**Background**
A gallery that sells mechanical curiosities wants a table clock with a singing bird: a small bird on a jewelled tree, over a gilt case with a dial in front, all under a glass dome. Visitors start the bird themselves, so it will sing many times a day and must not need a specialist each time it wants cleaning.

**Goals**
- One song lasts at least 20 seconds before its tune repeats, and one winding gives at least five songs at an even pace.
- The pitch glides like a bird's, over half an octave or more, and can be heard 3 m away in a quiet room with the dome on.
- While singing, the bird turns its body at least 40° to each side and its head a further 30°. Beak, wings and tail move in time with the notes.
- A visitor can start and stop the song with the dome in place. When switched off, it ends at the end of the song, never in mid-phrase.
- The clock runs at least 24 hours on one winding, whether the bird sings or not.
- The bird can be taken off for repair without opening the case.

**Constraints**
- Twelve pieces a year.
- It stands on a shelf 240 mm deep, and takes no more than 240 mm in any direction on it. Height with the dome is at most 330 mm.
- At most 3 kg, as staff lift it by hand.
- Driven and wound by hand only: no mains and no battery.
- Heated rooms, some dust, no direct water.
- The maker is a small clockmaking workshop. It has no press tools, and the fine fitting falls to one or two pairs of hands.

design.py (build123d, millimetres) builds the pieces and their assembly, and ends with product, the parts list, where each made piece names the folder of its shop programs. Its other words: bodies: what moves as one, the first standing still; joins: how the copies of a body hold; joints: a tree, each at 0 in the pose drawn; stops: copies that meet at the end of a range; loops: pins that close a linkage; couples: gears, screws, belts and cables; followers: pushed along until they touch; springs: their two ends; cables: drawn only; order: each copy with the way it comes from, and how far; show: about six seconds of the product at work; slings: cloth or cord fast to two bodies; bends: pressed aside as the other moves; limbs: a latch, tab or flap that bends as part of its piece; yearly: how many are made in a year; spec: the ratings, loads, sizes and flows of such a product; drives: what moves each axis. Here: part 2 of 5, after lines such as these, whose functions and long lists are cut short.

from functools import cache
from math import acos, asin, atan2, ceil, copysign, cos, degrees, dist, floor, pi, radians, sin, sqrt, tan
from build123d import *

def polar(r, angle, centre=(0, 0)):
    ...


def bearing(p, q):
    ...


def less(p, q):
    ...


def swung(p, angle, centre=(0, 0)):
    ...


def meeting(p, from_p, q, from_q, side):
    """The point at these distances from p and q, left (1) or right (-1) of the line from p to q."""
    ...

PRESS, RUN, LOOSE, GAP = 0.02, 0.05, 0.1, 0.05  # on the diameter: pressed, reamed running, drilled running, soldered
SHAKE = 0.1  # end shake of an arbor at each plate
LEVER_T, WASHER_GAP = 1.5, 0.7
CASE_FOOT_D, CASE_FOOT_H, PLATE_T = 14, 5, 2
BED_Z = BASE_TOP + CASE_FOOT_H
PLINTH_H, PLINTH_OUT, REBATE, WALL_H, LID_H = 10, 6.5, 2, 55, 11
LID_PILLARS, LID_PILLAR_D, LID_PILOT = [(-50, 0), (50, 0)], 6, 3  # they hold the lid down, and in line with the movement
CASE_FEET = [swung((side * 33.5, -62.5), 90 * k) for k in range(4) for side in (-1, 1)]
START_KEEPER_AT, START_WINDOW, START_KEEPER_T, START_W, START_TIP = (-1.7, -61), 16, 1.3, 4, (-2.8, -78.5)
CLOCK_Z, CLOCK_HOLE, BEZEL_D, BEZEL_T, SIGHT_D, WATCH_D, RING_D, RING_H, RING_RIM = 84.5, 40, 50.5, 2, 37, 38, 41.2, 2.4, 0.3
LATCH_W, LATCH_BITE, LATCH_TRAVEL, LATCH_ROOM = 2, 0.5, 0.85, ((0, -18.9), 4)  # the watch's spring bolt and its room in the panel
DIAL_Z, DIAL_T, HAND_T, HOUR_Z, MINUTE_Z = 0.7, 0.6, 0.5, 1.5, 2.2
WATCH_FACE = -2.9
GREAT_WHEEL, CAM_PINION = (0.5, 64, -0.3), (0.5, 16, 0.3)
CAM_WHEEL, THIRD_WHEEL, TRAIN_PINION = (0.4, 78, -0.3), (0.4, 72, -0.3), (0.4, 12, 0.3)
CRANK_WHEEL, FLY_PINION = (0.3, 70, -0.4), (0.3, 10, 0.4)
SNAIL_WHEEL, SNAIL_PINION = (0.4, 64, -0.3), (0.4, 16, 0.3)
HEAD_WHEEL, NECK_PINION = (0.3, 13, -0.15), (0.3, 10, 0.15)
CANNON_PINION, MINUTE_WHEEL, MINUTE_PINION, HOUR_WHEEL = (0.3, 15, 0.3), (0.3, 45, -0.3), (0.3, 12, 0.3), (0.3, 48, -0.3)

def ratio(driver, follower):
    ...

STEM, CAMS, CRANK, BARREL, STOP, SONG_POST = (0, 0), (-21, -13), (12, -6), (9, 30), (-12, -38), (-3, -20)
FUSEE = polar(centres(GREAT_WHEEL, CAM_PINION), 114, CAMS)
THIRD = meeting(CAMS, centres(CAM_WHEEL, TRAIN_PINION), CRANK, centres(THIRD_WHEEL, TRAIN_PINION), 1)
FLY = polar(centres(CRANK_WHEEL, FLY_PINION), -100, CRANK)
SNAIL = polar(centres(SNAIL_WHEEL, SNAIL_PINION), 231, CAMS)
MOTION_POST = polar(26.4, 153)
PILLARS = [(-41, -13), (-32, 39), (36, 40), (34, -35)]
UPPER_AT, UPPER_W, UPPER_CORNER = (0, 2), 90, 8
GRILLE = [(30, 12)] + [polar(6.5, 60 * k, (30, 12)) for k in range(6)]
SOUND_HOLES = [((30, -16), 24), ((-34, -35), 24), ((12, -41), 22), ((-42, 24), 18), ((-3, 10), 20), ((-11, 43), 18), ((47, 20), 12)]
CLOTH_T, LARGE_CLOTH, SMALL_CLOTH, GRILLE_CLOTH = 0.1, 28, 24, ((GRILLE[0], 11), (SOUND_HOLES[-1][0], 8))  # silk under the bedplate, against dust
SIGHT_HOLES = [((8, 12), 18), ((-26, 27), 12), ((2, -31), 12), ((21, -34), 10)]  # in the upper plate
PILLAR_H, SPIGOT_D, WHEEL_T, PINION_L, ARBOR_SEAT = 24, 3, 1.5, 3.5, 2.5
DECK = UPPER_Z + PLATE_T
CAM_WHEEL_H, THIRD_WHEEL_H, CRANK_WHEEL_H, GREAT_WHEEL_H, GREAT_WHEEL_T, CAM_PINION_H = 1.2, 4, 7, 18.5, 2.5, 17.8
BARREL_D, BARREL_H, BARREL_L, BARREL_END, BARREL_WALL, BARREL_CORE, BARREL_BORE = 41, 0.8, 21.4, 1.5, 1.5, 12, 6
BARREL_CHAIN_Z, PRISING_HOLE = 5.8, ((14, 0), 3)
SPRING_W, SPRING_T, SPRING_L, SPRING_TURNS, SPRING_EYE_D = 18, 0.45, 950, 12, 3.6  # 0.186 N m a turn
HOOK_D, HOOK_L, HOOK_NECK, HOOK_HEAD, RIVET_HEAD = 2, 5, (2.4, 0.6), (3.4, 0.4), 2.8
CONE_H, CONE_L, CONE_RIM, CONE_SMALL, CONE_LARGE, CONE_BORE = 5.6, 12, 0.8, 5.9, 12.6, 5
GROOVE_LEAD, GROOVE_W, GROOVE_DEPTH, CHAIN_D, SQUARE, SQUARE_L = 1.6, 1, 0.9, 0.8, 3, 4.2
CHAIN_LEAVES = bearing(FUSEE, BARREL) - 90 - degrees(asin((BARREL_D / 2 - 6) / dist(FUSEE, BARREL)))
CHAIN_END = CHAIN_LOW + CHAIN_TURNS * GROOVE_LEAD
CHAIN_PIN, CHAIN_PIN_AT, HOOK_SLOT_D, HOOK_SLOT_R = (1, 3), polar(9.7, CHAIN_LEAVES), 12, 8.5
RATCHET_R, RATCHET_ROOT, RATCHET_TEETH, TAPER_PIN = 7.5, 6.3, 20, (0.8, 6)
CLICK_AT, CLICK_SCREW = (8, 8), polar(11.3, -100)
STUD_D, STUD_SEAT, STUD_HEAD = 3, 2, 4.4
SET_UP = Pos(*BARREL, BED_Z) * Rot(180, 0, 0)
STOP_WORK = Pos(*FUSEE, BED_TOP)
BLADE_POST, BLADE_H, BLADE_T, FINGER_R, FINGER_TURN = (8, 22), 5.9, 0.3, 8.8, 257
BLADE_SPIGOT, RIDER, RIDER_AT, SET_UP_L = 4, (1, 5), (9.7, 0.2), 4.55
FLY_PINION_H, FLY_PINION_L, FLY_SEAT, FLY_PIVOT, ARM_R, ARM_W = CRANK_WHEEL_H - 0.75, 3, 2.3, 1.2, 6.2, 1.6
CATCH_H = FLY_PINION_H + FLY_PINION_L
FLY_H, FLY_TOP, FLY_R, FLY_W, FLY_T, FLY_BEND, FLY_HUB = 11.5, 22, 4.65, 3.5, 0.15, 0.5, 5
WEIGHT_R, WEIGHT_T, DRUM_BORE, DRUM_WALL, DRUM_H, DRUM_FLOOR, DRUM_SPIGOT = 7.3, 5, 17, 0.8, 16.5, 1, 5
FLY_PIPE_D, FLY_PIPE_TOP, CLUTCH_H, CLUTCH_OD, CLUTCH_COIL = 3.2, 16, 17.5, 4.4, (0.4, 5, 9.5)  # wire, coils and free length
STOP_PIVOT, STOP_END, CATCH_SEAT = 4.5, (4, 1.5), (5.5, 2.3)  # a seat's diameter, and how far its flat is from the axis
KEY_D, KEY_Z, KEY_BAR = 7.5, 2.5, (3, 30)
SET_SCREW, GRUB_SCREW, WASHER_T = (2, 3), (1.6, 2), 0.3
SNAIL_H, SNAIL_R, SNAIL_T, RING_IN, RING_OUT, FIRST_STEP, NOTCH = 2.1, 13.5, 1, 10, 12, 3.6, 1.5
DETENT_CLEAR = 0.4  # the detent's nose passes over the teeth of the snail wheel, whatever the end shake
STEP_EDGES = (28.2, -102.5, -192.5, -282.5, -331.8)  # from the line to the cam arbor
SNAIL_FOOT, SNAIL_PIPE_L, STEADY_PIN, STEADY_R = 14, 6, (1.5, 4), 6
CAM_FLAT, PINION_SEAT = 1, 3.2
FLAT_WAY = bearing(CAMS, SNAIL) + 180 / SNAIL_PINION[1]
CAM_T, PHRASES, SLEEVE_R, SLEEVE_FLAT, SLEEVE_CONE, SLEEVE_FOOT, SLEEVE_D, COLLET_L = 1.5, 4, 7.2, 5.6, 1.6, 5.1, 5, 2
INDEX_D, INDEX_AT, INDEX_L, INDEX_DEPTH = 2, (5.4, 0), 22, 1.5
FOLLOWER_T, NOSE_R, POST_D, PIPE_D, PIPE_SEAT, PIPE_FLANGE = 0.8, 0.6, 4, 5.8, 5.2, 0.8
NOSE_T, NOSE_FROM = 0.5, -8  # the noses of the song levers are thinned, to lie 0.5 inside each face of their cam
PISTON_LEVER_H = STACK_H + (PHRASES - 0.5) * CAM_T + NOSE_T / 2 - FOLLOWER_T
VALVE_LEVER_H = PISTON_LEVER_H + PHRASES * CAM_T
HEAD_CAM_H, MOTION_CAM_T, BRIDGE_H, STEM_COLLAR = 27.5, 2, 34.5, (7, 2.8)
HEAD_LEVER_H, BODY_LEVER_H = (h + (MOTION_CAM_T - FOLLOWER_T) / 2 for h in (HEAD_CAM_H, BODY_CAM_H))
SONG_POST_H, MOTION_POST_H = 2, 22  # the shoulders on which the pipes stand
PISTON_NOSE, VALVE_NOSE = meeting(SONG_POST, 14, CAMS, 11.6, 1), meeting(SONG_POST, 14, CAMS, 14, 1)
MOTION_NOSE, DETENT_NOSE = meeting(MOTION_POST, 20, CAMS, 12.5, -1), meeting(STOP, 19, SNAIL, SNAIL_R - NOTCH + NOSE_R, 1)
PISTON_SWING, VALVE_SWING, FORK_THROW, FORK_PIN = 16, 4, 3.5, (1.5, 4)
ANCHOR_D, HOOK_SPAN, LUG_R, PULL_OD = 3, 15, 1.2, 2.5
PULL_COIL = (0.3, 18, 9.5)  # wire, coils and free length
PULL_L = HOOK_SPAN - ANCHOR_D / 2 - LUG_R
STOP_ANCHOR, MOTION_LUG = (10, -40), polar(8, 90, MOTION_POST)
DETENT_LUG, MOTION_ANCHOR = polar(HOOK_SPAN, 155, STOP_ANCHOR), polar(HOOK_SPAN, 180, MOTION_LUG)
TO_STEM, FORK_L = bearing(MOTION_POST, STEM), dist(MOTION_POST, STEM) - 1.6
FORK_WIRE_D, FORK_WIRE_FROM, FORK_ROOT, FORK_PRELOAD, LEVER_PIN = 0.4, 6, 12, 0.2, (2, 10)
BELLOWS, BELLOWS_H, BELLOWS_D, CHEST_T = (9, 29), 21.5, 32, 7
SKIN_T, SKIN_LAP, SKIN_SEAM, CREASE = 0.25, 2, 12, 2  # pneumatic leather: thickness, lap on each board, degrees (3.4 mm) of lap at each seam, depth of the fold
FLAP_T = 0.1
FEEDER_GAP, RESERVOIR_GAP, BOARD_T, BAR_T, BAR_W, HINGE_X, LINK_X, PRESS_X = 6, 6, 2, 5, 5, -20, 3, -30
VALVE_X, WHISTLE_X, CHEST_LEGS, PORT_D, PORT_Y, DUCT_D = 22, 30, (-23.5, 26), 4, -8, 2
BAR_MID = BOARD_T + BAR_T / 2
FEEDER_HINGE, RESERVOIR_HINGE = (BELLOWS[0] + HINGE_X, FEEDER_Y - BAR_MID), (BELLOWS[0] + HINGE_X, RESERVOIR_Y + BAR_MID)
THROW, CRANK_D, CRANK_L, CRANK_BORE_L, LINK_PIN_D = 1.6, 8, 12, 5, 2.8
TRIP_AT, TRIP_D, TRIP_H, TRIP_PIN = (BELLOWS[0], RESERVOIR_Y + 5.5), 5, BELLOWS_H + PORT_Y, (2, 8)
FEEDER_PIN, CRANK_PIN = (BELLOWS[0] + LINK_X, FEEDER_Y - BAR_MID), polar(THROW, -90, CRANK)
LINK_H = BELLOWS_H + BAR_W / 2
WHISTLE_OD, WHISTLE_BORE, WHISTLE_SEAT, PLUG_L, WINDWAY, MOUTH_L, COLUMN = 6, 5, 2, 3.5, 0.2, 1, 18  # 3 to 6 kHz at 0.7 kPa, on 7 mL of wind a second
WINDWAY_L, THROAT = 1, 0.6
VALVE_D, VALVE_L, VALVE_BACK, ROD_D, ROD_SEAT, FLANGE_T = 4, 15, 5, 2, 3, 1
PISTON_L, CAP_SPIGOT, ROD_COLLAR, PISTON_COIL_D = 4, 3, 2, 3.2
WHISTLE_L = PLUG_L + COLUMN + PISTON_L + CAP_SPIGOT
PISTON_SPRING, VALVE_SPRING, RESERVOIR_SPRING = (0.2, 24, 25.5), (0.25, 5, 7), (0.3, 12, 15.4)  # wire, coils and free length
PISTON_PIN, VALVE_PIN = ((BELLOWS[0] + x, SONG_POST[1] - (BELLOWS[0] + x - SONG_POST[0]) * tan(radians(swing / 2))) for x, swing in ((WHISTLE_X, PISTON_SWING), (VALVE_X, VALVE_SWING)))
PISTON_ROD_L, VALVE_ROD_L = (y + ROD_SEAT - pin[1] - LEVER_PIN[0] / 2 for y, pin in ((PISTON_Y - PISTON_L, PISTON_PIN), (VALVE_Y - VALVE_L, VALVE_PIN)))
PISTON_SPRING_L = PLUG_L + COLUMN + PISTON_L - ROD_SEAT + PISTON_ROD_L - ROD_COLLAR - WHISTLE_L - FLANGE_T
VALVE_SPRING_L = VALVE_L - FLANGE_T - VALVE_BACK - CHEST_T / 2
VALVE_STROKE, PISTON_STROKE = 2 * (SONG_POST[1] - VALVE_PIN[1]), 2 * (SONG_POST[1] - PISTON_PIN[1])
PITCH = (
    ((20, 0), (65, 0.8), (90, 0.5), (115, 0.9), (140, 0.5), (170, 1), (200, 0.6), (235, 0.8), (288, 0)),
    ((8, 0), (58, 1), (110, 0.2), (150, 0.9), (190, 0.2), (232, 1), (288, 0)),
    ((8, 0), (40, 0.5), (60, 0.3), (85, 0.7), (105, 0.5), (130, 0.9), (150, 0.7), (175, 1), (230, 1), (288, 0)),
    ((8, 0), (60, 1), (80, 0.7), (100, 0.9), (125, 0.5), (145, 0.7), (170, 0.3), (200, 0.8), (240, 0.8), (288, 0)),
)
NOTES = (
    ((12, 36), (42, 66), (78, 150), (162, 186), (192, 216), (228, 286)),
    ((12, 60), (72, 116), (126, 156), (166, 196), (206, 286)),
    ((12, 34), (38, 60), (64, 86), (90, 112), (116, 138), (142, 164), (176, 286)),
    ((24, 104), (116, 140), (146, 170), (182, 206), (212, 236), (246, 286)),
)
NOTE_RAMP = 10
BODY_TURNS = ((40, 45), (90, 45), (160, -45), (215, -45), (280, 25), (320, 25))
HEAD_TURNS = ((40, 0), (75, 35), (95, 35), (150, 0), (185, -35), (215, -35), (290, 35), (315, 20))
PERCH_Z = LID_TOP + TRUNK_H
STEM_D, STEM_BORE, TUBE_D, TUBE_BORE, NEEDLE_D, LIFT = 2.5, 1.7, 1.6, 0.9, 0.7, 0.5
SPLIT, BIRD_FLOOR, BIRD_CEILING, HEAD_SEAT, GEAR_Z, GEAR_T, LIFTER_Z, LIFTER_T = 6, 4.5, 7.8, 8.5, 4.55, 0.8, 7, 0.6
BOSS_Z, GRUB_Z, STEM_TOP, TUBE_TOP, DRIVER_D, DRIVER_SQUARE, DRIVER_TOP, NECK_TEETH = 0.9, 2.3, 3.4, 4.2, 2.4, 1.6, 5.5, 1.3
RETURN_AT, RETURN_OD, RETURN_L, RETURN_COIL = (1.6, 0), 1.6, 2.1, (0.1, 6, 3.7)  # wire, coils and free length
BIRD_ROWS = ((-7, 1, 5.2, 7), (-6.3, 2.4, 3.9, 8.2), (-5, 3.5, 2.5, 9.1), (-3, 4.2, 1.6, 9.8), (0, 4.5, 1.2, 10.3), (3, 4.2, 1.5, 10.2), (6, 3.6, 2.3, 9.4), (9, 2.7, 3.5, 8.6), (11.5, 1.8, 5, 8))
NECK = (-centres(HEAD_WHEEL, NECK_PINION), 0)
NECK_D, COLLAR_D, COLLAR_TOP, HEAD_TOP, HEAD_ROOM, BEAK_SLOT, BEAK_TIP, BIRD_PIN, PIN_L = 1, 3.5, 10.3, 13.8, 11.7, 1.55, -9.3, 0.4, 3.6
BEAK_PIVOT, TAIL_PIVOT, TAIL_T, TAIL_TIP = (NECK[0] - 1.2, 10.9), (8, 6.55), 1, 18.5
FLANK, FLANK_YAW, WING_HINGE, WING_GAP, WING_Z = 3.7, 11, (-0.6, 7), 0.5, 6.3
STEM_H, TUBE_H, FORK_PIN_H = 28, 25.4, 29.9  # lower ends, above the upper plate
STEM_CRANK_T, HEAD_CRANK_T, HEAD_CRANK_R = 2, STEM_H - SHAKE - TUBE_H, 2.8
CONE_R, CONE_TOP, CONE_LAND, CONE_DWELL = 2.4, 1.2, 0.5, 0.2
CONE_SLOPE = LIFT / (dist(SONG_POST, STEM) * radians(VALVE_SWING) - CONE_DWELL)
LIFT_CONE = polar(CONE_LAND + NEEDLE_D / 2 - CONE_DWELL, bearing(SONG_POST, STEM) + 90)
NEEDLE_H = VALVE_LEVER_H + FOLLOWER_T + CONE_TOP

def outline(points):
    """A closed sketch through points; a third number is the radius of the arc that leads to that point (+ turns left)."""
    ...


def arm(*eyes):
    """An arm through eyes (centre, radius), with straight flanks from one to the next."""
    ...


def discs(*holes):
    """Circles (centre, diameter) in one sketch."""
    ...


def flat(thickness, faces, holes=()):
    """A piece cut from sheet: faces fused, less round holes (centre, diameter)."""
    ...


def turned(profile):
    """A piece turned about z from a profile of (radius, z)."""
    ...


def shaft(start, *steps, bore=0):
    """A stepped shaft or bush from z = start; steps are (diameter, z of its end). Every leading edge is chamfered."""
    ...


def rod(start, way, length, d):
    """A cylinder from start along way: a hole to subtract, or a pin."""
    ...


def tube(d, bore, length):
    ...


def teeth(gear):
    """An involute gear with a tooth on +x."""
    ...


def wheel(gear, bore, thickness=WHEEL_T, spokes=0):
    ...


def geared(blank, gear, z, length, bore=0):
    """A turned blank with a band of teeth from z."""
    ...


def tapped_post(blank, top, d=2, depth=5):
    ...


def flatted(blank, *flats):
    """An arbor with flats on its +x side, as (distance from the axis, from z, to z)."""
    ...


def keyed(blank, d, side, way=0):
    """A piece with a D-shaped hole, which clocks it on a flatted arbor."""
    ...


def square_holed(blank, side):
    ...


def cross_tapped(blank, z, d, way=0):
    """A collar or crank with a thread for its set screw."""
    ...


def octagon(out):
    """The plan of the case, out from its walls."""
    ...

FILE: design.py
def make_watch_bolt():
    """Part of the bought watch, whose own spring shoots it behind the flange. A thumbnail on its nib draws it back."""
    nose, nib = -CLOCK_HOLE / 2 - LATCH_BITE, -19.9
    profile = [(nose, -GAP), (nose, -0.25), (nose + 0.85, -1.1), (-17.5, -1.1), (-17.5, -GAP), (nib + 0.5, -GAP), (nib + 0.5, BEZEL_T - 0.1), (nib, BEZEL_T - 0.1), (nib, -GAP)]
    with BuildPart() as bolt:
        extrude(Plane.YZ * outline(profile), LATCH_W / 2, both=True)
    return bolt.part


def make_centre_arbor():
    return shaft(WATCH_FACE - 7.6, (1, WATCH_FACE - 2.6), (2.4, WATCH_FACE - 1.55), (1, MINUTE_Z + 1.4))


def make_cannon_pinion():
    """Its pipe is pinched onto the centre arbor, so that it drives the hands and slips when they are set."""
    return geared(shaft(0, (2, MINUTE_Z - WATCH_FACE - GAP), (1.7, MINUTE_Z - WATCH_FACE + 1.25), bore=1), CANNON_PINION, 0, 1.1, 1)


def make_minute_pinion():
    return geared(shaft(0, (2 + PRESS, 1), (2.4, DIAL_Z - WATCH_FACE - SHAKE), bore=1 + LOOSE), MINUTE_PINION, 1, 1.2, 1 + LOOSE)


def make_minute_wheel():
    return wheel(MINUTE_WHEEL, 2, 0.8)


HOUR_WHEEL_Z = WATCH_FACE + 1.2


def make_hour_wheel():
    return geared(shaft(0, (3.2, HOUR_Z - HOUR_WHEEL_Z), (2.75, HOUR_Z + HAND_T + SHAKE - HOUR_WHEEL_Z), bore=2 + LOOSE), HOUR_WHEEL, 0, 0.7, 2 + LOOSE)


# ======== Frame and train; z = 0 of an arbor is the top of the bedplate

TOP = PILLAR_H - SHAKE
END = PILLAR_H + PLATE_T


def seen_from_above(place, p):
    return tuple((place * Pos(*p)).position)[:2]


def start_keeper_screws():
    return [(START_KEEPER_AT[0] + s * (START_WINDOW / 2 + 5), START_KEEPER_AT[1]) for s in (-1, 1)]


# Holes as (centre, diameter): reamed, drilled and tapped
BED_REAMED = [(BARREL, 4.5), (FUSEE, 4.5), (CAMS, 2), (THIRD, 2), (CRANK, 2), (STOP, STOP_PIVOT), (seen_from_above(SET_UP, CLICK_AT), STUD_SEAT), (seen_from_above(STOP_WORK, BLADE_POST), BLADE_SPIGOT), *((p, 4) for p in PILLARS)]
BED_TAPPED = [(p, 2) for p in (*start_keeper_screws(), seen_from_above(SET_UP, CLICK_SCREW))]
FLY_HOLE = [(FLY, FLY_PIVOT)]
CHEST_SCREWS = [(BELLOWS[0] + x, BELLOWS[1]) for x in CHEST_LEGS]
UPPER_REAMED = [(BARREL, 3), (FUSEE, 2.5), (CAMS, 3.5), (THIRD, 2), (CRANK, 2.5), (STOP, STOP_PIVOT), (FLY, DRUM_SPIGOT), *((p, SPIGOT_D) for p in (*PILLARS, SNAIL, SONG_POST, MOTION_POST, FEEDER_HINGE, RESERVOIR_HINGE, TRIP_AT, STOP_ANCHOR, MOTION_ANCHOR))]
BRIDGE_REAMED = [(CAMS, 2), (STEM, STEM_D + LOOSE), (SONG_POST, SPIGOT_D), (MOTION_POST, SPIGOT_D)]


def make_bedplate():
    return flat(PLATE_T, [octagon(PLINTH_OUT + 0.3)], [*BED_REAMED, *BED_TAPPED, *FLY_HOLE, *SOUND_HOLES, *((p, 3.2) for p in LID_PILLARS), *((p, 2.8) for p in CASE_FEET), *((p, 4.5) for p in GRILLE)])


def make_large_cloth():
    return tube(LARGE_CLOTH, 0, CLOTH_T)


def make_small_cloth():
    return tube(SMALL_CLOTH, 0, CLOTH_T)


def make_grille_cloth():
    """It covers the grille and the sound hole beside it."""
    return flat(CLOTH_T, [arm(*GRILLE_CLOTH)])


def make_upper_plate():
    with BuildSketch() as plan:
        with Locations(UPPER_AT):
            Rectangle(UPPER_W, UPPER_W)
        chamfer(plan.vertices(), UPPER_CORNER)
        add(arm(((30, -22), 7), ((30, 12), 7)), mode=Mode.SUBTRACT)
    return flat(PLATE_T, [plan.sketch], [*UPPER_REAMED, *SIGHT_HOLES, *((p, 2.2) for p in CHEST_SCREWS)])


def make_bridge():
    eyes = [(p, 3.5) for p in (SONG_POST, CAMS, MOTION_POST, STEM, SONG_POST)]
    return flat(PLATE_T, [arm(*eyes)], BRIDGE_REAMED)


def make_pillar():
    return tapped_post(shaft(-PLATE_T, (4 + PRESS, 0), (6, PILLAR_H), (SPIGOT_D - RUN, END - SHAKE)), END - SHAKE)


BARREL_IN = BARREL_D / 2 - BARREL_WALL
HOOK_Z = BARREL_L / 2


def make_barrel():
    r, seat = BARREL_D / 2, BARREL_L - BARREL_END
    with BuildPart() as barrel:
        add(turned([(BARREL_BORE / 2, 0), (r - 0.2, 0), (r, 0.2), (r, BARREL_L - 0.2), (r - 0.2, BARREL_L), (BARREL_IN + 0.3, BARREL_L), (BARREL_IN + 0.3, seat), (BARREL_IN, seat), (BARREL_IN, BARREL_END), (BARREL_BORE / 2, BARREL_END)]))
        with Locations(Plane.YZ.offset(r).shift_origin((r, 0, HOOK_Z))):
            CounterSinkHole(HOOK_D / 2, RIVET_HEAD / 2, BARREL_WALL + 1, 90)  # for the spring's hook
        add(rod((-r - 1, 0, BARREL_CHAIN_Z), (1, 0, 0), BARREL_WALL + 2, 1), mode=Mode.SUBTRACT)  # for the chain's
    return barrel.part


def make_barrel_lid():
    with BuildPart() as lid:
        add(shaft(0, (2 * BARREL_IN + 0.6 + 4 * PRESS, BARREL_END), bore=BARREL_BORE))
        with Locations(PRISING_HOLE[0]):
            Hole(PRISING_HOLE[1] / 2)
    return lid.part


def squared(blank, z, length, side=SQUARE - LOOSE):
    """An arbor with a square from z down: the 3 mm winding square, unless another side is given."""
    with BuildPart() as arbor:
        add(blank)
        with BuildSketch(Plane.XY.offset(z)):
            Circle(side)
            Rectangle(side, side, mode=Mode.SUBTRACT)
        extrude(amount=-length, mode=Mode.SUBTRACT)
    return arbor.part


SET_UP_H = -PLATE_T - GAP
TAPER_PIN_H = SET_UP_H - LEVER_T - TAPER_PIN[0] / 2 - GAP


def barrel_arbor_blank():
    low, high = BARREL_H + BARREL_END + GAP, BARREL_H + BARREL_L - BARREL_END - GAP
    return shaft(SET_UP_H - SET_UP_L, (4, SET_UP_H), (4.5 - RUN, SHAKE), (BARREL_BORE - RUN, low), (BARREL_CORE, high), (BARREL_BORE - RUN, TOP), (3 - RUN, END))


def make_barrel_arbor():
    """Its square carries the set-up ratchet, and takes the winding key to set the mainspring up by 2.6 turns or to let it down."""
    with BuildPart() as arbor:
        add(squared(barrel_arbor_blank(), SET_UP_H, SET_UP_L))
        add([rod((-BARREL_CORE, 0, z), (1, 0, 0), 2 * BARREL_CORE, d) for z, d in ((BARREL_H + HOOK_Z, HOOK_D), (TAPER_PIN_H, TAPER_PIN[0]))], mode=Mode.SUBTRACT)
    return arbor.part


def hook(shank):
    """A stud whose head stands 0.5 over the edge of the mainspring's eye. shank: its profile up to the shoulder at z = 0."""
    (neck, low), (head, high) = HOOK_NECK, HOOK_HEAD
    return turned([*shank, (neck / 2, 0), (neck / 2, low), (head / 2, low), (head / 2, low + high / 2), (neck / 2, low + high), (0, low + high)])


def make_spring_hook():
    r = (HOOK_D + PRESS) / 2
    return hook([(0, -HOOK_L), (r - 0.2, -HOOK_L), (r, 0.2 - HOOK_L), (r, 0)])


def make_barrel_hook():
    """Riveted flush in the barrel's wall."""
    r, head = HOOK_D / 2 - PRESS, RIVET_HEAD / 2
    return hook([(0, -BARREL_WALL), (head, -BARREL_WALL), (r, head - r - BARREL_WALL), (r, 0)])


def make_mainspring():
    """A spiral of half turns, with an eye for the hook at each end. It lies turned over, so that it drives the barrel anticlockwise."""
    inner, outer = BARREL_CORE / 2 + SPRING_T / 2 + 0.02, BARREL_IN - SPRING_T / 2 - 0.02
    count = 2 * SPRING_TURNS
    radii = [inner + (outer - inner) * k / count for k in range(count + 1)]
    edge = lambda s: [(radii[k] + s) * (-1) ** k for k in range(count + 1)]
    with BuildPart() as spring:
        with BuildSketch():
            with BuildLine():
                for s in (-SPRING_T / 2, SPRING_T / 2):
                    xs = edge(s)
                    ThreePointArc(polar(inner + s, -40), polar(inner + s, -20), (xs[0], 0))
                    for a, b in zip(xs, xs[1:]):
                        ThreePointArc((a, 0), ((a + b) / 2, (a - b) / 2), (b, 0))
                    ThreePointArc((xs[-1], 0), polar(outer + s, 7), polar(outer + s, 14))
                for r, angle in ((inner, -40), (outer, 14)):
                    Line(polar(r - SPRING_T / 2, angle), polar(r + SPRING_T / 2, angle))
            make_face()
        extrude(amount=SPRING_W / 2, both=True)
        aside = (SPRING_EYE_D - HOOK_NECK[0]) / 2
        add([rod((r - 0.8, y, 0), (1, 0, 0), 1.1, SPRING_EYE_D) for r, y in ((inner, aside), (outer + 0.2, -aside))], mode=Mode.SUBTRACT)
    return spring.part


def groove_root(z):
    return CONE_SMALL + (CONE_LARGE - CONE_SMALL) * z / CONE_L - GROOVE_DEPTH


def fusee_blank():
    return turned([(CONE_BORE / 2, 0), (CONE_SMALL, 0), (CONE_LARGE, CONE_L), (CONE_LARGE, CONE_L + CONE_RIM), (CONE_BORE / 2, CONE_L + CONE_RIM)])


HOOK_SLOT_AT = polar(HOOK_SLOT_R + HOOK_SLOT_D / 2, CHAIN_LEAVES)


def make_fusee():
    """The groove ends in a slot with a pin across it. The chain's hook lies round that pin, and holds the set-up when all has run down."""
    with BuildPart() as fusee:
        add(fusee_blank())
        for turn in range(ceil(CHAIN_END / GROOVE_LEAD) + 1):
            sections = []
            for k in range(25):
                z = CHAIN_END - (turn + k / 24) * GROOVE_LEAD
                r, low, high = groove_root(z), z - GROOVE_W / 2, z + GROOVE_W / 2
                sections.append(Rot(0, 0, CHAIN_LEAVES + 15 * k) * Wire.make_polygon([(r, 0, low), (r + 2, 0, low), (r + 2, 0, high), (r, 0, high)]))
            add(Solid.make_loft(sections), mode=Mode.SUBTRACT)
        add(rod((*HOOK_SLOT_AT, CHAIN_END - GROOVE_W / 2 - GAP), (0, 0, 1), GROOVE_W + 2 * GAP, HOOK_SLOT_D), mode=Mode.SUBTRACT)
        with Locations((*CHAIN_PIN_AT, CONE_L + CONE_RIM)):
            Hole(CHAIN_PIN[0] / 2, CHAIN_PIN[1])
    return fusee.part


RATCHET_H = GREAT_WHEEL_H + GREAT_WHEEL_T + GAP


def fusee_arbor_blank():
    return shaft(-PLATE_T - SQUARE_L - 0.3, (3.9, -PLATE_T - 0.3), (4.5 - RUN, SHAKE), (6, CONE_H - 1.5), (CONE_BORE + PRESS, CONE_H + CONE_L + CONE_RIM), (4.5 - RUN, RATCHET_H), (4.2, TOP), (2.5 - RUN, END))


def make_fusee_arbor():
    return squared(squared(fusee_arbor_blank(), -PLATE_T - 0.3, SQUARE_L), TOP, TOP - RATCHET_H, SQUARE + PRESS)


def make_stop_finger():
    return flat(1.5, [discs(((0, 0), 9)), outline([(0, -1), (FINGER_R - 0.1, -1), (FINGER_R - 0.1, 0), (2, 4, 9)])], [((0, 0), CONE_BORE)])


def make_stop_blade():
    """On its last turn the chain bears on the rider and presses this blade down, and the finger meets its tooth."""
    (x, y), tooth, inner, outer = BLADE_POST, FINGER_R - 1.3, FINGER_R + 0.3, FINGER_R + 4
    plan = outline([(tooth, 0), (tooth, -1), (inner, -3.2), (inner + 1.5, -3.2), (outer, 0), (outer, 3.5), (x + 2, y), (x - 2, y), (inner, 3.5), (inner, 0)])
    return flat(BLADE_T, [plan, discs((BLADE_POST, 6))], [(BLADE_POST, 2.2)])


def make_blade_post():
    return tapped_post(shaft(-PLATE_T, (BLADE_SPIGOT + PRESS, 0), (7, BLADE_H)), BLADE_H)


def make_great_wheel():
    with BuildPart() as great:
        add(wheel(GREAT_WHEEL, 4.5, GREAT_WHEEL_T))
        with Locations(CLICK_AT, CLICK_SCREW):
            Hole(STUD_SEAT / 2)
    return great.part


def make_ratchet():
    step = 360 / RATCHET_TEETH
    points = [p for k in range(RATCHET_TEETH) for p in (polar(RATCHET_R, step * k - 2), polar(RATCHET_R, step * k), polar(RATCHET_ROOT, step * k))]
    return square_holed(flat(LEVER_T, [outline(points)]), SQUARE)


def make_click():
    beak = outline([(6.4, 0.02), (7.7, 0.02), (9.3, 2.2), (10.2, 7.6), (6.4, 7), (7.5, 2.4, -7)])
    return flat(LEVER_T, [beak, discs((CLICK_AT, 4.8))], [(CLICK_AT, STUD_D)])


def make_click_spring():
    """Its tip is drawn 0.3 into the click that it presses."""
    inner, outer = 9, 9.6
    blade = outline([polar(outer, -100), (*polar(outer, 13), outer), polar(inner, 13), (*polar(inner, -100), -inner)])
    return flat(1, [blade, discs((CLICK_SCREW, 4.4))], [(CLICK_SCREW, 2.2)])


KEY_L = BED_Z - 0.6 - KEY_Z
SET_SCREW_H = KEY_L - SQUARE_L / 2


def make_key_pipe():
    with BuildPart() as pipe:
        add(shaft(0, (KEY_D, KEY_L)))
        with BuildSketch(Plane.XY.offset(KEY_L)):
            Rectangle(SQUARE, SQUARE)
        extrude(amount=-SQUARE_L, mode=Mode.SUBTRACT)
        add([rod((0, 0, KEY_L), (0, 0, -1), SQUARE_L + 2, SQUARE), rod((-KEY_D, 0, 3.5), (1, 0, 0), 2 * KEY_D, KEY_BAR[0] - PRESS)], mode=Mode.SUBTRACT)
        add(rod((0, 0, SET_SCREW_H), (-1, 0, 0), KEY_D, 2), mode=Mode.SUBTRACT)
    return pipe.part


def cam_arbor_blank():
    return shaft(-PLATE_T, (2 - RUN, SHAKE), (3 + PRESS, CAM_WHEEL_H + WHEEL_T), (5, CAM_PINION_H), (4 + PRESS, TOP), (3.5 - RUN, END + SHAKE), (PINION_SEAT - PRESS, END + 2), (3 - RUN, END + HEAD_CAM_H), (ARBOR_SEAT - PRESS, END + BRIDGE_H - 0.5), (2 - RUN, END + BRIDGE_H + PLATE_T))


CAM_ARBOR_FLAT = (CAM_FLAT - PRESS / 2, END + SHAKE, END + BRIDGE_H)


def make_cam_arbor():
    """One flat clocks snail pinion and motion cams. The song is in time when it faces the snail, and the snail's steady pin faces it."""
    return flatted(cam_arbor_blank(), CAM_ARBOR_FLAT)


def make_cam_pinion():
    return wheel(CAM_PINION, 4, 4)


def make_cam_wheel():
    return wheel(CAM_WHEEL, 3, spokes=5)


def make_third_arbor():
    return shaft(-PLATE_T, (2 - RUN, SHAKE), (ARBOR_SEAT + PRESS, THIRD_WHEEL_H + WHEEL_T), (3.5, TOP), (2 - RUN, END))


def make_train_pinion():
    return wheel(TRAIN_PINION, ARBOR_SEAT, PINION_L)


def make_third_wheel():
    return wheel(THIRD_WHEEL, ARBOR_SEAT, spokes=5)


def make_crank_arbor():
    return shaft(-PLATE_T, (2 - RUN, SHAKE), (ARBOR_SEAT + PRESS, CRANK_WHEEL_H + WHEEL_T), (3.5, TOP), (2.5 - RUN, END + LINK_H - CRANK_L + CRANK_BORE_L))


def make_crank_wheel():
    return wheel(CRANK_WHEEL, ARBOR_SEAT, spokes=4)


def make_fly_arbor():
    pivot = FLY_PIVOT - LOOSE
    blank = shaft(-PLATE_T, (pivot, SHAKE), (2.4, CATCH_H), (FLY_SEAT + PRESS, CATCH_H + LEVER_T), (FLY_SEAT - RUN, CLUTCH_H), (2 + PRESS, TOP - DRUM_FLOOR), (pivot, END - 1))
    return geared(blank, FLY_PINION, FLY_PINION_H, FLY_PINION_L)


def make_stop_arm():
    """The catch stops the train by this arm. The fly runs on for half a turn, slipping under its spring."""
    with BuildSketch() as plan:
        Rectangle(2 * ARM_R, ARM_W)
        Circle(FLY_HUB / 2)
    return flat(LEVER_T, [plan.sketch], [((0, 0), FLY_SEAT)])


def make_fly_pipe():
    return shaft(CATCH_H + LEVER_T - FLY_H, (FLY_HUB, 0), (FLY_PIPE_D, FLY_PIPE_TOP - FLY_H), bore=FLY_SEAT)


def make_fly():
    """A governor: from 2300 rpm the weights bend its two legs out, rub in the drum and take up what the bellows and cams leave."""
    t, inner, outer, top = FLY_T, FLY_BEND, FLY_BEND + FLY_T, FLY_TOP - FLY_H
    leg = outline([(0, 0), (FLY_R - outer, 0), (FLY_R, outer, outer), (FLY_R, top), (FLY_R - t, top), (FLY_R - t, outer), (FLY_R - outer, t, -inner), (0, t)])
    with BuildPart() as fly:
        extrude(discs(((0, 0), FLY_HUB)), t)
        for turn in (0, 180):
            extrude(Rot(0, 0, turn) * (Plane.XZ * leg), FLY_W / 2, both=True)
        Hole((FLY_PIPE_D + GAP) / 2)
    return fly.part


def make_fly_weight():
    half = sqrt(WEIGHT_R**2 - FLY_R**2)
    return flat(WEIGHT_T, [outline([(FLY_R, -half), (FLY_R, half, WEIGHT_R)])])


def make_fly_drum():
    """It hangs in the upper plate, and bears the fly's upper pivot."""
    r, outer, floor_, pivot, spigot = DRUM_BORE / 2, DRUM_BORE / 2 + DRUM_WALL, PILLAR_H - DRUM_FLOOR, FLY_PIVOT / 2, (DRUM_SPIGOT + PRESS) / 2
    return turned([(pivot, floor_), (r, floor_), (r, DRUM_H + 0.3), (r + 0.3, DRUM_H), (outer, DRUM_H), (outer, PILLAR_H), (spigot, PILLAR_H), (spigot, END - 0.3), (spigot - 0.3, END), (pivot, END)])


CLUTCH_L = CLUTCH_H - FLY_H - FLY_T


def make_fly_spring():
    """It presses the fly on the stop arm with 3 N, which carries four times the torque of the train."""
    return tube(CLUTCH_OD, CLUTCH_OD - 2 * CLUTCH_COIL[0], CLUTCH_L)


def make_fly_collet():
    return shaft(0, (FLY_HUB, COLLET_L), bore=2)


START_H, DETENT_H = -2 * PLATE_T - 0.3, END + SNAIL_H + DETENT_CLEAR
STOP_FLATS = [(STOP_END[1] - PRESS, START_H, START_H + PLATE_T), (CATCH_SEAT[1] - PRESS, CATCH_H, PILLAR_H), (STOP_END[1] - PRESS, DETENT_H, DETENT_H + SNAIL_T)]


def stop_arbor_blank():
    seat, pivot, low, high = STOP_END[0] - RUN, STOP_PIVOT - RUN, START_H + SHAKE, DETENT_H + SNAIL_T - SHAKE
    with BuildPart() as arbor:
        add(shaft(low, (seat, START_H + PLATE_T), (pivot, SHAKE), (6.5, CATCH_H), (CATCH_SEAT[0] - PRESS, CATCH_H + 2), (5.2, TOP), (pivot, DETENT_H), (seat, high)))
        add([rod((0, 0, z), (0, 0, way), 5, 2) for z, way in ((low, 1), (high, -1))], mode=Mode.SUBTRACT)
    return arbor.part


def make_stop_arbor():
    """Three flats on one side clock start lever, catch and detent."""
    return flatted(stop_arbor_blank(), *STOP_FLATS)


CATCH_TIP = meeting(STOP, 29.2, FLY, ARM_R - 0.5, 1)
FLY_TURN = bearing(FLY, CATCH_TIP) - degrees(asin((ARM_W / 2 + 0.85) / dist(FLY, CATCH_TIP)))


def make_catch():
    tip = less(CATCH_TIP, STOP)
    return keyed(flat(LEVER_T, [arm(((0, 0), 4.5), (polar(20, bearing(STOP, CATCH_TIP) + 7), 1.2), (tip, 0.8))]), *CATCH_SEAT)


def make_detent():
    elbow = polar(SNAIL_R + 3, bearing(SNAIL, DETENT_NOSE), SNAIL)
    eyes = [(less(DETENT_LUG, STOP), LUG_R), ((0, 0), 3.4), (less(elbow, STOP), 1.2), (less(DETENT_NOSE, STOP), NOSE_R)]
    return keyed(flat(SNAIL_T, [arm(*eyes)], [(eyes[0][0], 0.8)]), *STOP_END)


# ======== Cams and levers; z = 0 of a post is the top of the upper plate


def make_snail():
    """A count disc with one notch, and four steps that lift the song cams."""
    way, notch = bearing(SNAIL, CAMS), bearing(SNAIL, DETENT_NOSE)
    with BuildPart() as snail:
        with BuildSketch(Plane.XY.offset(SNAIL_H)):
            Circle(SNAIL_R)
            add(discs(((0, 0), 6), (polar(STEADY_R, way), STEADY_PIN[0])), mode=Mode.SUBTRACT)
            add(arm((polar(SNAIL_R - NOTCH + 1, notch), 1), (polar(SNAIL_R + 2, notch), 2)), mode=Mode.SUBTRACT)
        extrude(amount=SNAIL_T)
        for k, (a, b) in enumerate(zip(STEP_EDGES, STEP_EDGES[1:])):
            a, b, inner, outer = a + way, b + way, RING_IN, RING_OUT
            step = outline([polar(outer, b), (*polar(outer, a), outer), polar(inner, a), (*polar(inner, b), -inner)])
            extrude(Pos(0, 0, SNAIL_H) * step, FIRST_STEP - SNAIL_H + k * CAM_T)
    return snail.part


def make_snail_pipe():
    """Its wide foot runs on the plate, so that the weight of the cams can't tip the snail."""
    return shaft(0, (SNAIL_FOOT, SNAIL_H - WHEEL_T), (6 + PRESS, SNAIL_H + SNAIL_T + 0.3), (5.8, SNAIL_PIPE_L), bore=4)


def make_snail_stud():
    top = SNAIL_PIPE_L + SHAKE
    return tapped_post(shaft(-PLATE_T, (SPIGOT_D + PRESS, 0), (4 - RUN, top)), top, depth=4.5)

def make_snail_wheel():
    return flat(WHEEL_T, [teeth(SNAIL_WHEEL)], [((0, 0), 6), ((STEADY_R, 0), STEADY_PIN[0])])


def make_snail_pinion():
    return keyed(wheel(SNAIL_PINION, 2 * CAM_FLAT, SNAIL_H - 2 * SHAKE), PINION_SEAT, CAM_FLAT)


def make_cam_sleeve():
    r, cams, top = SLEEVE_D / 2, SLEEVE_FOOT + 2 * PHRASES * CAM_T, SLEEVE_FOOT + 2 * PHRASES * CAM_T + COLLET_L
    with BuildPart() as sleeve:
        add(turned([(1.5, 0), (SLEEVE_FLAT, 0), (SLEEVE_R, SLEEVE_CONE), (SLEEVE_R, SLEEVE_FOOT), (r - RUN / 2, SLEEVE_FOOT), (r - RUN / 2, cams), (2.25 + PRESS / 2, cams), (2.25 + PRESS / 2, top - 0.2), (2.05, top), (1.5, top)]))
        add(rod((*INDEX_AT, SLEEVE_FOOT), (0, 0, -1), INDEX_DEPTH, INDEX_D + GAP), mode=Mode.SUBTRACT)
    return sleeve.part


def make_cam_collet():
    return shaft(0, (8, COLLET_L), bore=4.5)


def eased(table, angle):
    """The value at this angle of a table of (angle, value), which starts and ends at 0 and eases from row to row."""
    rows = [(0, 0), *table, (360, 0)]
    (a, u), (b, v) = next(pair for pair in zip(rows, rows[1:]) if angle < pair[1][0])
    return u + (v - u) * (1 - cos(pi * (angle - a) / (b - a))) / 2


def cam(post, nose, swing, thickness, bore):
    """The cam that, turning clockwise, swings the lever on this post by swing(angle)."""
    path = [Vector(swung(less(swung(nose, swing(a), post), CAMS), a)) for a in range(0, 360, 2)]
    rim = [p + (after - before).normalized().rotate(Axis.Z, 90) * NOSE_R for before, p, after in zip([path[-1], *path], path, [*path[1:], path[0]])]
    with BuildSketch() as plan:
        with BuildLine():
            Spline(*rim, periodic=True)
        make_face()
    return flat(thickness, [plan.sketch], [((0, 0), bore), (INDEX_AT, INDEX_D + LOOSE)])


def make_pitch_cam(phrase):
    return cam(SONG_POST, PISTON_NOSE, lambda a: PISTON_SWING * eased(PITCH[phrase], a), CAM_T, SLEEVE_D)


def make_valve_cam(phrase):
    table = [row for on, off in NOTES[phrase] for row in ((on, 0), (on + NOTE_RAMP, 1), (off - NOTE_RAMP, 1), (off, 0))]
    return cam(SONG_POST, VALVE_NOSE, lambda a: VALVE_SWING * eased(table, a), CAM_T, SLEEVE_D)


def fork_pin(turn=0):
    """The pin of a crank on the stem, when that crank has turned so far."""
    return polar(FORK_THROW, TO_STEM + 180 + turn)


def motion_cam(turn):
    plate = cam(MOTION_POST, MOTION_NOSE, lambda a: bearing(MOTION_POST, fork_pin(turn(a))) - TO_STEM, MOTION_CAM_T, CAM_FLAT)
    return keyed(plate, ARBOR_SEAT, CAM_FLAT, FLAT_WAY)


def make_body_cam():
    return motion_cam(lambda a: eased(BODY_TURNS, a))


def make_head_cam():
    return motion_cam(lambda a: eased(BODY_TURNS, a) + eased(HEAD_TURNS, a) / ratio(HEAD_WHEEL, NECK_PINION))


def follower(post, nose, eyes, *faces):
    """A cam lever, drawn about its post: an arm to the nose, an arm to each eye (place, radius, hole), and other faces."""
    elbow, eyes = less(polar(19, bearing(CAMS, nose), CAMS), post), [(less(p, post), r, d) for p, r, d in eyes]
    arms = [arm(((0, 0), 2.2), (elbow, 1.3), (less(nose, post), NOSE_R)), *(arm(((0, 0), 2.4), (p, r)) for p, r, _ in eyes)]
    return flat(FOLLOWER_T, [discs(((0, 0), 7.2)), *arms, *faces], [((0, 0), PIPE_SEAT), *((p, d) for p, _, d in eyes)])


PISTON_EYE, VALVE_EYE = ((p, 2, LEVER_PIN[0] + GAP) for p in (PISTON_PIN, VALVE_PIN))
CONE_EYE, SPRING_EYE = (LIFT_CONE, 2.2, STUD_SEAT), (MOTION_LUG, LUG_R, 0.8)


def thin_nosed(blank):
    with BuildPart() as lever:
        add(blank)
        with Locations((NOSE_FROM, 0)):
            Box(20, 40, FOLLOWER_T - NOSE_T, align=(Align.MAX, Align.CENTER, Align.MIN), mode=Mode.SUBTRACT)
    return lever.part


def piston_lever_blank():
    return follower(SONG_POST, PISTON_NOSE, [PISTON_EYE])


def make_piston_lever():
    return thin_nosed(piston_lever_blank())


def valve_lever_blank():
    return follower(SONG_POST, VALVE_NOSE, [VALVE_EYE, CONE_EYE])


def make_valve_lever():
    return thin_nosed(valve_lever_blank())


def make_fork_lever():
    """A fork without play: this is its stiff prong, and the fork spring is the other."""
    edge = -FORK_PIN[0] / 2
    prong = outline([(0, -2.2), (FORK_L, -2.2), (FORK_L, edge), (FORK_ROOT + 2, edge), (FORK_ROOT, edge + 2, -2), (FORK_ROOT, 2.2), (0, 2.2)])
    return follower(MOTION_POST, MOTION_NOSE, [SPRING_EYE], Rot(0, 0, TO_STEM) * prong)


def make_fork_spring():
    return tube(FORK_WIRE_D, 0, FORK_L - FORK_WIRE_FROM)


def pipe(below, above):
    """The bearing of a lever, which sits on its shoulder at z = 0."""
    return shaft(-below, (PIPE_D, 0), (PIPE_SEAT - GAP, above), bore=POST_D)


VALVE_PIPE_H, BODY_PIPE_H = VALVE_LEVER_H - PIPE_FLANGE, BODY_LEVER_H - PIPE_FLANGE


def make_piston_pipe():
    return pipe(PISTON_LEVER_H - SONG_POST_H, VALVE_PIPE_H - PISTON_LEVER_H)


def make_valve_pipe():
    return pipe(PIPE_FLANGE, BRIDGE_H - SHAKE - VALVE_LEVER_H)


def make_head_pipe():
    return pipe(HEAD_LEVER_H - MOTION_POST_H, BODY_PIPE_H - HEAD_LEVER_H)


def make_body_pipe():
    return pipe(PIPE_FLANGE, BRIDGE_H - SHAKE - BODY_LEVER_H)


def lever_post(shoulder):
    top = BRIDGE_H + PLATE_T - SHAKE
    return tapped_post(shaft(-PLATE_T, (SPIGOT_D + PRESS, 0), (6, shoulder), (POST_D - RUN, BRIDGE_H), (SPIGOT_D - RUN, top)), top)


def make_song_post():
    return lever_post(SONG_POST_H)


def make_motion_post():
    return lever_post(MOTION_POST_H)


# The springs that pull levers: anchor, lug, height, body
PULLS = [
    (STOP_ANCHOR, DETENT_LUG, SNAIL_H + DETENT_CLEAR + SNAIL_T / 2, "stop lever"),
    (MOTION_ANCHOR, MOTION_LUG, HEAD_LEVER_H, "head lever"),
    (MOTION_ANCHOR, MOTION_LUG, BODY_LEVER_H + FOLLOWER_T, "body lever"),
]


def make_spring_anchor():
    """A post with a cross hole for the hook of each spring."""
    with BuildPart() as post:
        add(shaft(-PLATE_T, (SPIGOT_D + PRESS, 0), (4, 1), (ANCHOR_D, BODY_LEVER_H + 3)))
        add([rod((-ANCHOR_D, 0, h), (1, 0, 0), 2 * ANCHOR_D, 0.8) for _, _, h, _ in PULLS], mode=Mode.SUBTRACT)
    return post.part


def make_lever_spring():
    return tube(PULL_OD, PULL_OD - 2 * PULL_COIL[0], PULL_L)


def make_lift_cone():
    """Between notes the needle stands on its flat top, and the beak is shut."""
    r, peg, long = CONE_R, (STUD_SEAT - GAP) / 2, 1.6
    return turned([(0, -long), (peg - 0.2, -long), (peg, 0.2 - long), (peg, 0), (r, 0), (r, CONE_TOP - (r - CONE_LAND) * CONE_SLOPE), (CONE_LAND, CONE_TOP), (0, CONE_TOP)])


# ======== Bellows and whistle; the boards lie in x and y, with y up
# One feeder fills the reservoir, where larger movements have two

CHAMBER_D, CHAMBER_DEPTH, PRESS_D = 26, 4.5, 3.5


def make_wind_chest():
    """The fixed board: feeder on +z, reservoir on -z, and a duct from there past the valve to the whistle."""
    half, r = CHEST_T / 2, BELLOWS_D / 2
    left, right = PRESS_X - 3.5, WHISTLE_X + 4.5
    with BuildPart() as chest:
        with BuildSketch() as plan:
            Circle(r)
            with Locations(((left + right) / 2, 0)):
                Rectangle(right - left, 9)
            with Locations(*((x, -BELLOWS_H / 2) for x in CHEST_LEGS)):
                Rectangle(6, BELLOWS_H)
            fillet([v for v in plan.vertices() if abs(v.Y) == 4.5 or abs(abs(v.Y) - 4.5) < 1e-6], 1.6)
        extrude(amount=half, both=True)
        for side in (-1, 1):
            with BuildSketch(Plane.XY.offset(side * half)):
                Circle(r + 2.2)
                Circle(r, mode=Mode.SUBTRACT)
            extrude(amount=-side * SKIN_LAP, mode=Mode.SUBTRACT)
        holes = [
            rod((0, 0, -half), (0, 0, 1), CHAMBER_DEPTH, CHAMBER_D),
            rod((0, PORT_Y, -half), (0, 0, 1), CHEST_T, PORT_D),
            rod((VALVE_X, 0, -half), (0, 0, 1), CHEST_T, VALVE_D),
            rod((WHISTLE_X, 0, half), (0, 0, -1), WHISTLE_SEAT, WHISTLE_OD + GAP),
            rod((WHISTLE_X, 0, half), (0, 0, -1), half + 1.5, WHISTLE_BORE),
            rod((right, 0, 0), (-1, 0, 0), right, DUCT_D),
            rod((PRESS_X, 0, -half), (0, 0, 1), 1, PRESS_D + 0.5),
            *(rod((x, -BELLOWS_H, 0), (0, 1, 0), 5, 2) for x in CHEST_LEGS),
        ]
        for hole in holes:
            add(hole, mode=Mode.SUBTRACT)
    return chest.part


def make_duct_plug():
    return shaft(0, (DUCT_D - GAP, 2))


def bellows_board(start, end, port, pins, seat=None):
    with BuildPart() as board:
        add(flat(BOARD_T, [discs(((0, 0), BELLOWS_D))], [((0, port), PORT_D)]))
        with BuildSketch(Plane.XY.offset(BOARD_T)):
            with Locations(((start + end) / 2, 0)):
                Rectangle(end - start, BAR_W)
        extrude(amount=BAR_T)
        add([rod((x, -BAR_W / 2, BAR_MID), (0, 1, 0), BAR_W, d) for x, d in pins], mode=Mode.SUBTRACT)
        if seat:
            add(rod((seat, 0, BOARD_T), (0, 0, 1), 1, PRESS_D + 0.5), mode=Mode.SUBTRACT)
    return board.part


def make_feeder_board():
    return bellows_board(HINGE_X - 2.5, 10, PORT_Y, [(HINGE_X, STUD_D), (LINK_X, 2)])


def make_reservoir_board():
    return bellows_board(PRESS_X - 2.5, 10, -PORT_Y, [(HINGE_X, STUD_D)], PRESS_X)


def fold(gap):
    """The inner face of a skin, as (radius, z): a lap on each board, and a crease between them that is never drawn taut."""
    r = BELLOWS_D / 2
    return [(r, 0), (r, SKIN_LAP), (r - CREASE, SKIN_LAP + gap / 2), (r, SKIN_LAP + gap), (r, 2 * SKIN_LAP + gap)]


def skin(gap):
    """Half of a bellows' wall, wet-moulded with its crease. Each half is cemented over the end of the other."""
    def layers(first, last):
        return Plane.XZ * outline([*((r + first * SKIN_T, z) for r, z in fold(gap)), *((r + last * SKIN_T, z) for r, z in fold(gap)[::-1])])

    with BuildPart() as leather:
        revolve(Rot(0, 0, -SKIN_SEAM / 2) * layers(0, 1), Axis.Z, 180)
        revolve(Rot(0, 0, 180 - SKIN_SEAM) * layers(1, 2), Axis.Z, 1.5 * SKIN_SEAM)
    return leather.part


def make_feeder_skin():
    return skin(FEEDER_GAP)


def make_reservoir_skin():
    return skin(RESERVOIR_GAP)


def make_flap():
    """Glued at its narrow end only."""
    return flat(FLAP_T, [arm(((0, 0), 3.5), ((0, 7), 2))])


def make_trip_post():
    """The wind holds the spill flap shut on the inside of the reservoir's board. Only when that is full does the pin in this post push it open."""
    with BuildPart() as post:
        add(shaft(-PLATE_T, (SPIGOT_D + PRESS, 0), (TRIP_D, TRIP_H + 2.5)))
        add(rod((0, -TRIP_D, TRIP_H), (0, 1, 0), 2 * TRIP_D, TRIP_PIN[0] - PRESS / 2), mode=Mode.SUBTRACT)
    return post.part


PRESS_L = RESERVOIR_GAP + BOARD_T + 2


def make_reservoir_spring():
    return tube(PRESS_D, PRESS_D - 2 * RESERVOIR_SPRING[0], PRESS_L)


def make_hinge_post():
    top = BELLOWS_H + BAR_W / 2 + SHAKE
    return tapped_post(shaft(-PLATE_T, (SPIGOT_D + PRESS, 0), (4.5, BELLOWS_H - BAR_W / 2), (STUD_D - RUN, top)), top)


def make_crank():
    """It stands on the end of its arbor, and a set screw holds it."""
    with BuildPart() as crank:
        add(cross_tapped(shaft(0, (CRANK_D, CRANK_L)), CRANK_BORE_L / 2, SET_SCREW[0]))
        add([rod((0, 0, 0), (0, 0, 1), CRANK_BORE_L, 2.5), rod((*less(CRANK_PIN, CRANK), CRANK_L), (0, 0, -1), 4, 2)], mode=Mode.SUBTRACT)
    return crank.part


def make_link():
    end = less(FEEDER_PIN, CRANK_PIN)
    return flat(LEVER_T, [discs(((0, 0), 4.6), (end, 4.6)), arm(((0, 0), 1.2), (end, 1.2))], [((0, 0), LINK_PIN_D + RUN), (end, LINK_PIN_D + RUN)])


def whistle_mouth():
    """The notch in the tube, as (height, z): square at the plug, and sloping up from the lip."""
    low, top = WHISTLE_BORE / 2 - WINDWAY, WHISTLE_OD / 2
    return [(top, PLUG_L), (low, PLUG_L), (low, PLUG_L + MOUTH_L), (top, PLUG_L + MOUTH_L + 1.5 * (top - low))]


def make_whistle():
    with BuildPart() as whistle:
        add(tube(WHISTLE_OD, WHISTLE_BORE, WHISTLE_L))
        extrude(Plane.YZ * outline(whistle_mouth()), WHISTLE_OD, both=True, mode=Mode.SUBTRACT)
    return whistle.part


def make_whistle_plug():
    """A deep flat leads the wind to a short, narrow windway."""
    with BuildPart() as plug:
        add(tube(WHISTLE_BORE + 2 * PRESS, 0, PLUG_L))
        for depth, length in ((WINDWAY, PLUG_L), (THROAT, PLUG_L - WINDWAY_L)):
            with Locations((0, WHISTLE_BORE / 2 - depth, 0)):
                Box(WHISTLE_BORE, 1, length, align=(Align.CENTER, Align.MIN, Align.MIN), mode=Mode.SUBTRACT)
    return plug.part


def make_piston():
    with BuildPart() as piston:
        add(shaft(0, (WHISTLE_BORE - RUN, PISTON_L)))
        add(rod((0, 0, PISTON_L), (0, 0, -1), ROD_SEAT, ROD_D + GAP), mode=Mode.SUBTRACT)
    return piston.part


def make_piston_rod():
    return tube(ROD_D, 0, PISTON_ROD_L)


def make_whistle_cap():
    """It guides the rod, seats the spring, and lets the air behind the piston pass round the rod. It is pushed in dry, and the spring keeps it on its shoulder."""
    return shaft(-CAP_SPIGOT, (WHISTLE_BORE + PRESS, 0), (WHISTLE_OD, FLANGE_T), bore=ROD_D + 0.2)


def make_rod_collar():
    return shaft(0, (4, ROD_COLLAR), bore=ROD_D + GAP)


def make_piston_spring():
    return tube(PISTON_COIL_D, PISTON_COIL_D - 2 * PISTON_SPRING[0], PISTON_SPRING_L)


def make_valve():
    """A spool: its waist comes in line with the duct when the lever pushes it in."""
    waist, d = VALVE_BACK + VALVE_STROKE, VALVE_D - RUN
    return tapped_post(shaft(0, (d, waist - 1), (2, waist + 1), (d, VALVE_L - FLANGE_T), (VALVE_D + 1.6, VALVE_L)), VALVE_L, ROD_D + GAP, ROD_SEAT)


def make_valve_spring():
    return tube(VALVE_D + 1, VALVE_D + 1 - 2 * VALVE_SPRING[0], VALVE_SPRING_L)


def make_valve_rod():
    return tube(ROD_D, 0, VALVE_ROD_L)


# ======== Bird; it faces -x, and z = 0 is the top of the trunk

STEM_L = PERCH_Z + STEM_TOP - DECK - STEM_H
TUBE_L = PERCH_Z + TUBE_TOP - DECK - TUBE_H
NEEDLE_L = PERCH_Z + LIFTER_Z + LIFTER_T - DECK - NEEDLE_H
NECK_FOOT, NECK_L = 2.6, 10.4


def make_stem():
    return tube(STEM_D, STEM_BORE, STEM_L)


def make_head_tube():
    return tube(TUBE_D, TUBE_BORE, TUBE_L)


def head_driver_blank():
    r, bore, seat = DRIVER_D / 2, TUBE_BORE / 2, (TUBE_D + GAP) / 2
    return turned([(seat, STEM_TOP), (r, STEM_TOP), (r, DRIVER_TOP - 0.2), (r - 0.2, DRIVER_TOP), (bore, DRIVER_TOP), (bore, TUBE_TOP), (seat, TUBE_TOP)])


def make_head_driver():
    """The head tube hangs by it on the stem, and its square slides into the head wheel when the bird is set on."""
    return squared(head_driver_blank(), DRIVER_TOP, DRIVER_TOP - GEAR_Z, DRIVER_SQUARE)


def make_needle():
    """Straightened spring wire, as drawn, with 0.2 of play in the head tube."""
    return tube(NEEDLE_D, 0, NEEDLE_L)


def make_needle_spring():
    """It keeps the needle on its cone with 0.05 to 0.08 N, twenty times what wings and tail take."""
    return tube(RETURN_OD, RETURN_OD - 2 * RETURN_COIL[0], RETURN_L)


def make_stem_collar():
    """One bears the stem on the bridge, and one locks the motion cams."""
    d, length = STEM_COLLAR
    return cross_tapped(shaft(0, (d, length), bore=STEM_D + GAP), length / 2, GRUB_SCREW[0])


def crank_holes(tube_d):
    return [(STEM, tube_d + GAP), (fork_pin(), FORK_PIN[0] + GAP)]


def make_stem_crank():
    return flat(STEM_CRANK_T, [arm((STEM, 2.5), (fork_pin(), 1.7))], crank_holes(STEM_D))


def head_crank_blank():
    return flat(HEAD_CRANK_T, [arm((STEM, HEAD_CRANK_R), (fork_pin(), 1.7))], crank_holes(TUBE_D))


def make_head_crank():
    return cross_tapped(head_crank_blank(), HEAD_CRANK_T / 2, GRUB_SCREW[0], TO_STEM)


def half_lens(rows, base):
    """A smooth body along x on the plane z = base, through half ellipses (x, half width, height)."""
    sections = []
    for x, half, height in rows:
        poles = [(x, half, base), (x, half, base + 2 * height), (x, -half, base + 2 * height), (x, -half, base)]
        sections.append(Wire([Edge.make_bezier(*poles, weights=[3, 1, 1, 3]), Edge.make_line(poles[-1], poles[0])]))
    return Solid.make_loft(sections)


def flank(side):
    """The flat under a wing: x runs aft along it, y across."""
    return Pos(0, side * FLANK) * Rot(0, 0, -side * FLANK_YAW)


def flank_box(side, x0, x1, out0, out1, z0, z1):
    return flank(side) * Solid.make_box(x1 - x0, out1 - out0, z1 - z0, Plane((x0, min(side * out0, side * out1), z0)))


def wing_axis(side):
    place = flank(side) * Pos(0, side * WING_HINGE[0], WING_HINGE[1])
    return Axis(place.position, place.x_axis.direction)


BELLY_ROWS, BACK_ROWS = ([(row[0], row[1], row[k] - SPLIT) for row in BIRD_ROWS] for k in (2, 3))


def boss_plan(grow=0):
    return arm((STEM, 2.1 + grow), ((0, 2), 1.3 + grow))


def make_belly():
    """The bird's frame: it carries the neck, and the lugs of wings and tail. It is slid down the stem until the beak just shuts,
    and locked by the set screw in its far side. With that slack, the whole bird lifts off with its needle."""
    with BuildPart() as belly:
        add(half_lens(BELLY_ROWS, SPLIT))
        extrude(Pos(0, 0, BOSS_Z) * boss_plan(), BIRD_FLOOR - BOSS_Z)
        for side in (-1, 1):
            add(flank_box(side, -6, 14, 0, 3, 0, 12), mode=Mode.SUBTRACT)
            add([flank_box(side, x, x + 1.1, -1.15, -0.05, SPLIT - 0.5, BIRD_CEILING - 0.2) for x in (-1.7, 0.6)])
            add(flank_box(side, -0.6, 0.6, -2, 1, SPLIT - 0.6, BIRD_CEILING), mode=Mode.SUBTRACT)
            add(Solid.make_box(1.4, 0.9, 1.6, Plane((TAIL_PIVOT[0] - 0.7, side * 1.2 - 0.45, SPLIT - 0.5))))
        with BuildSketch(Plane.XY.offset(BIRD_FLOOR)):
            add(arm((STEM, 2.45), (NECK, 1.95)))
        extrude(amount=5, mode=Mode.SUBTRACT)
        extrude(Pos(0, 0, SPLIT - 0.7) * arm((STEM, 0.75), ((TAIL_PIVOT[0] + 1, 0), 0.75)), 3, mode=Mode.SUBTRACT)
        holes = [rod((0, 0, 0), (0, 0, 1), 5, STEM_D + GAP), rod((0, 0, GRUB_Z), (0, 1, 0), 5, GRUB_SCREW[0]), rod((*NECK, NECK_FOOT), (0, 0, 1), 3, NECK_D + LOOSE), rod((TAIL_PIVOT[0], -3, TAIL_PIVOT[1]), (0, 1, 0), 6, BIRD_PIN + GAP)]
        holes += [rod(a.position - a.direction * 2, a.direction, 4, BIRD_PIN + GAP) for a in map(wing_axis, (-1, 1))]
        add(holes, mode=Mode.SUBTRACT)
    return belly.part
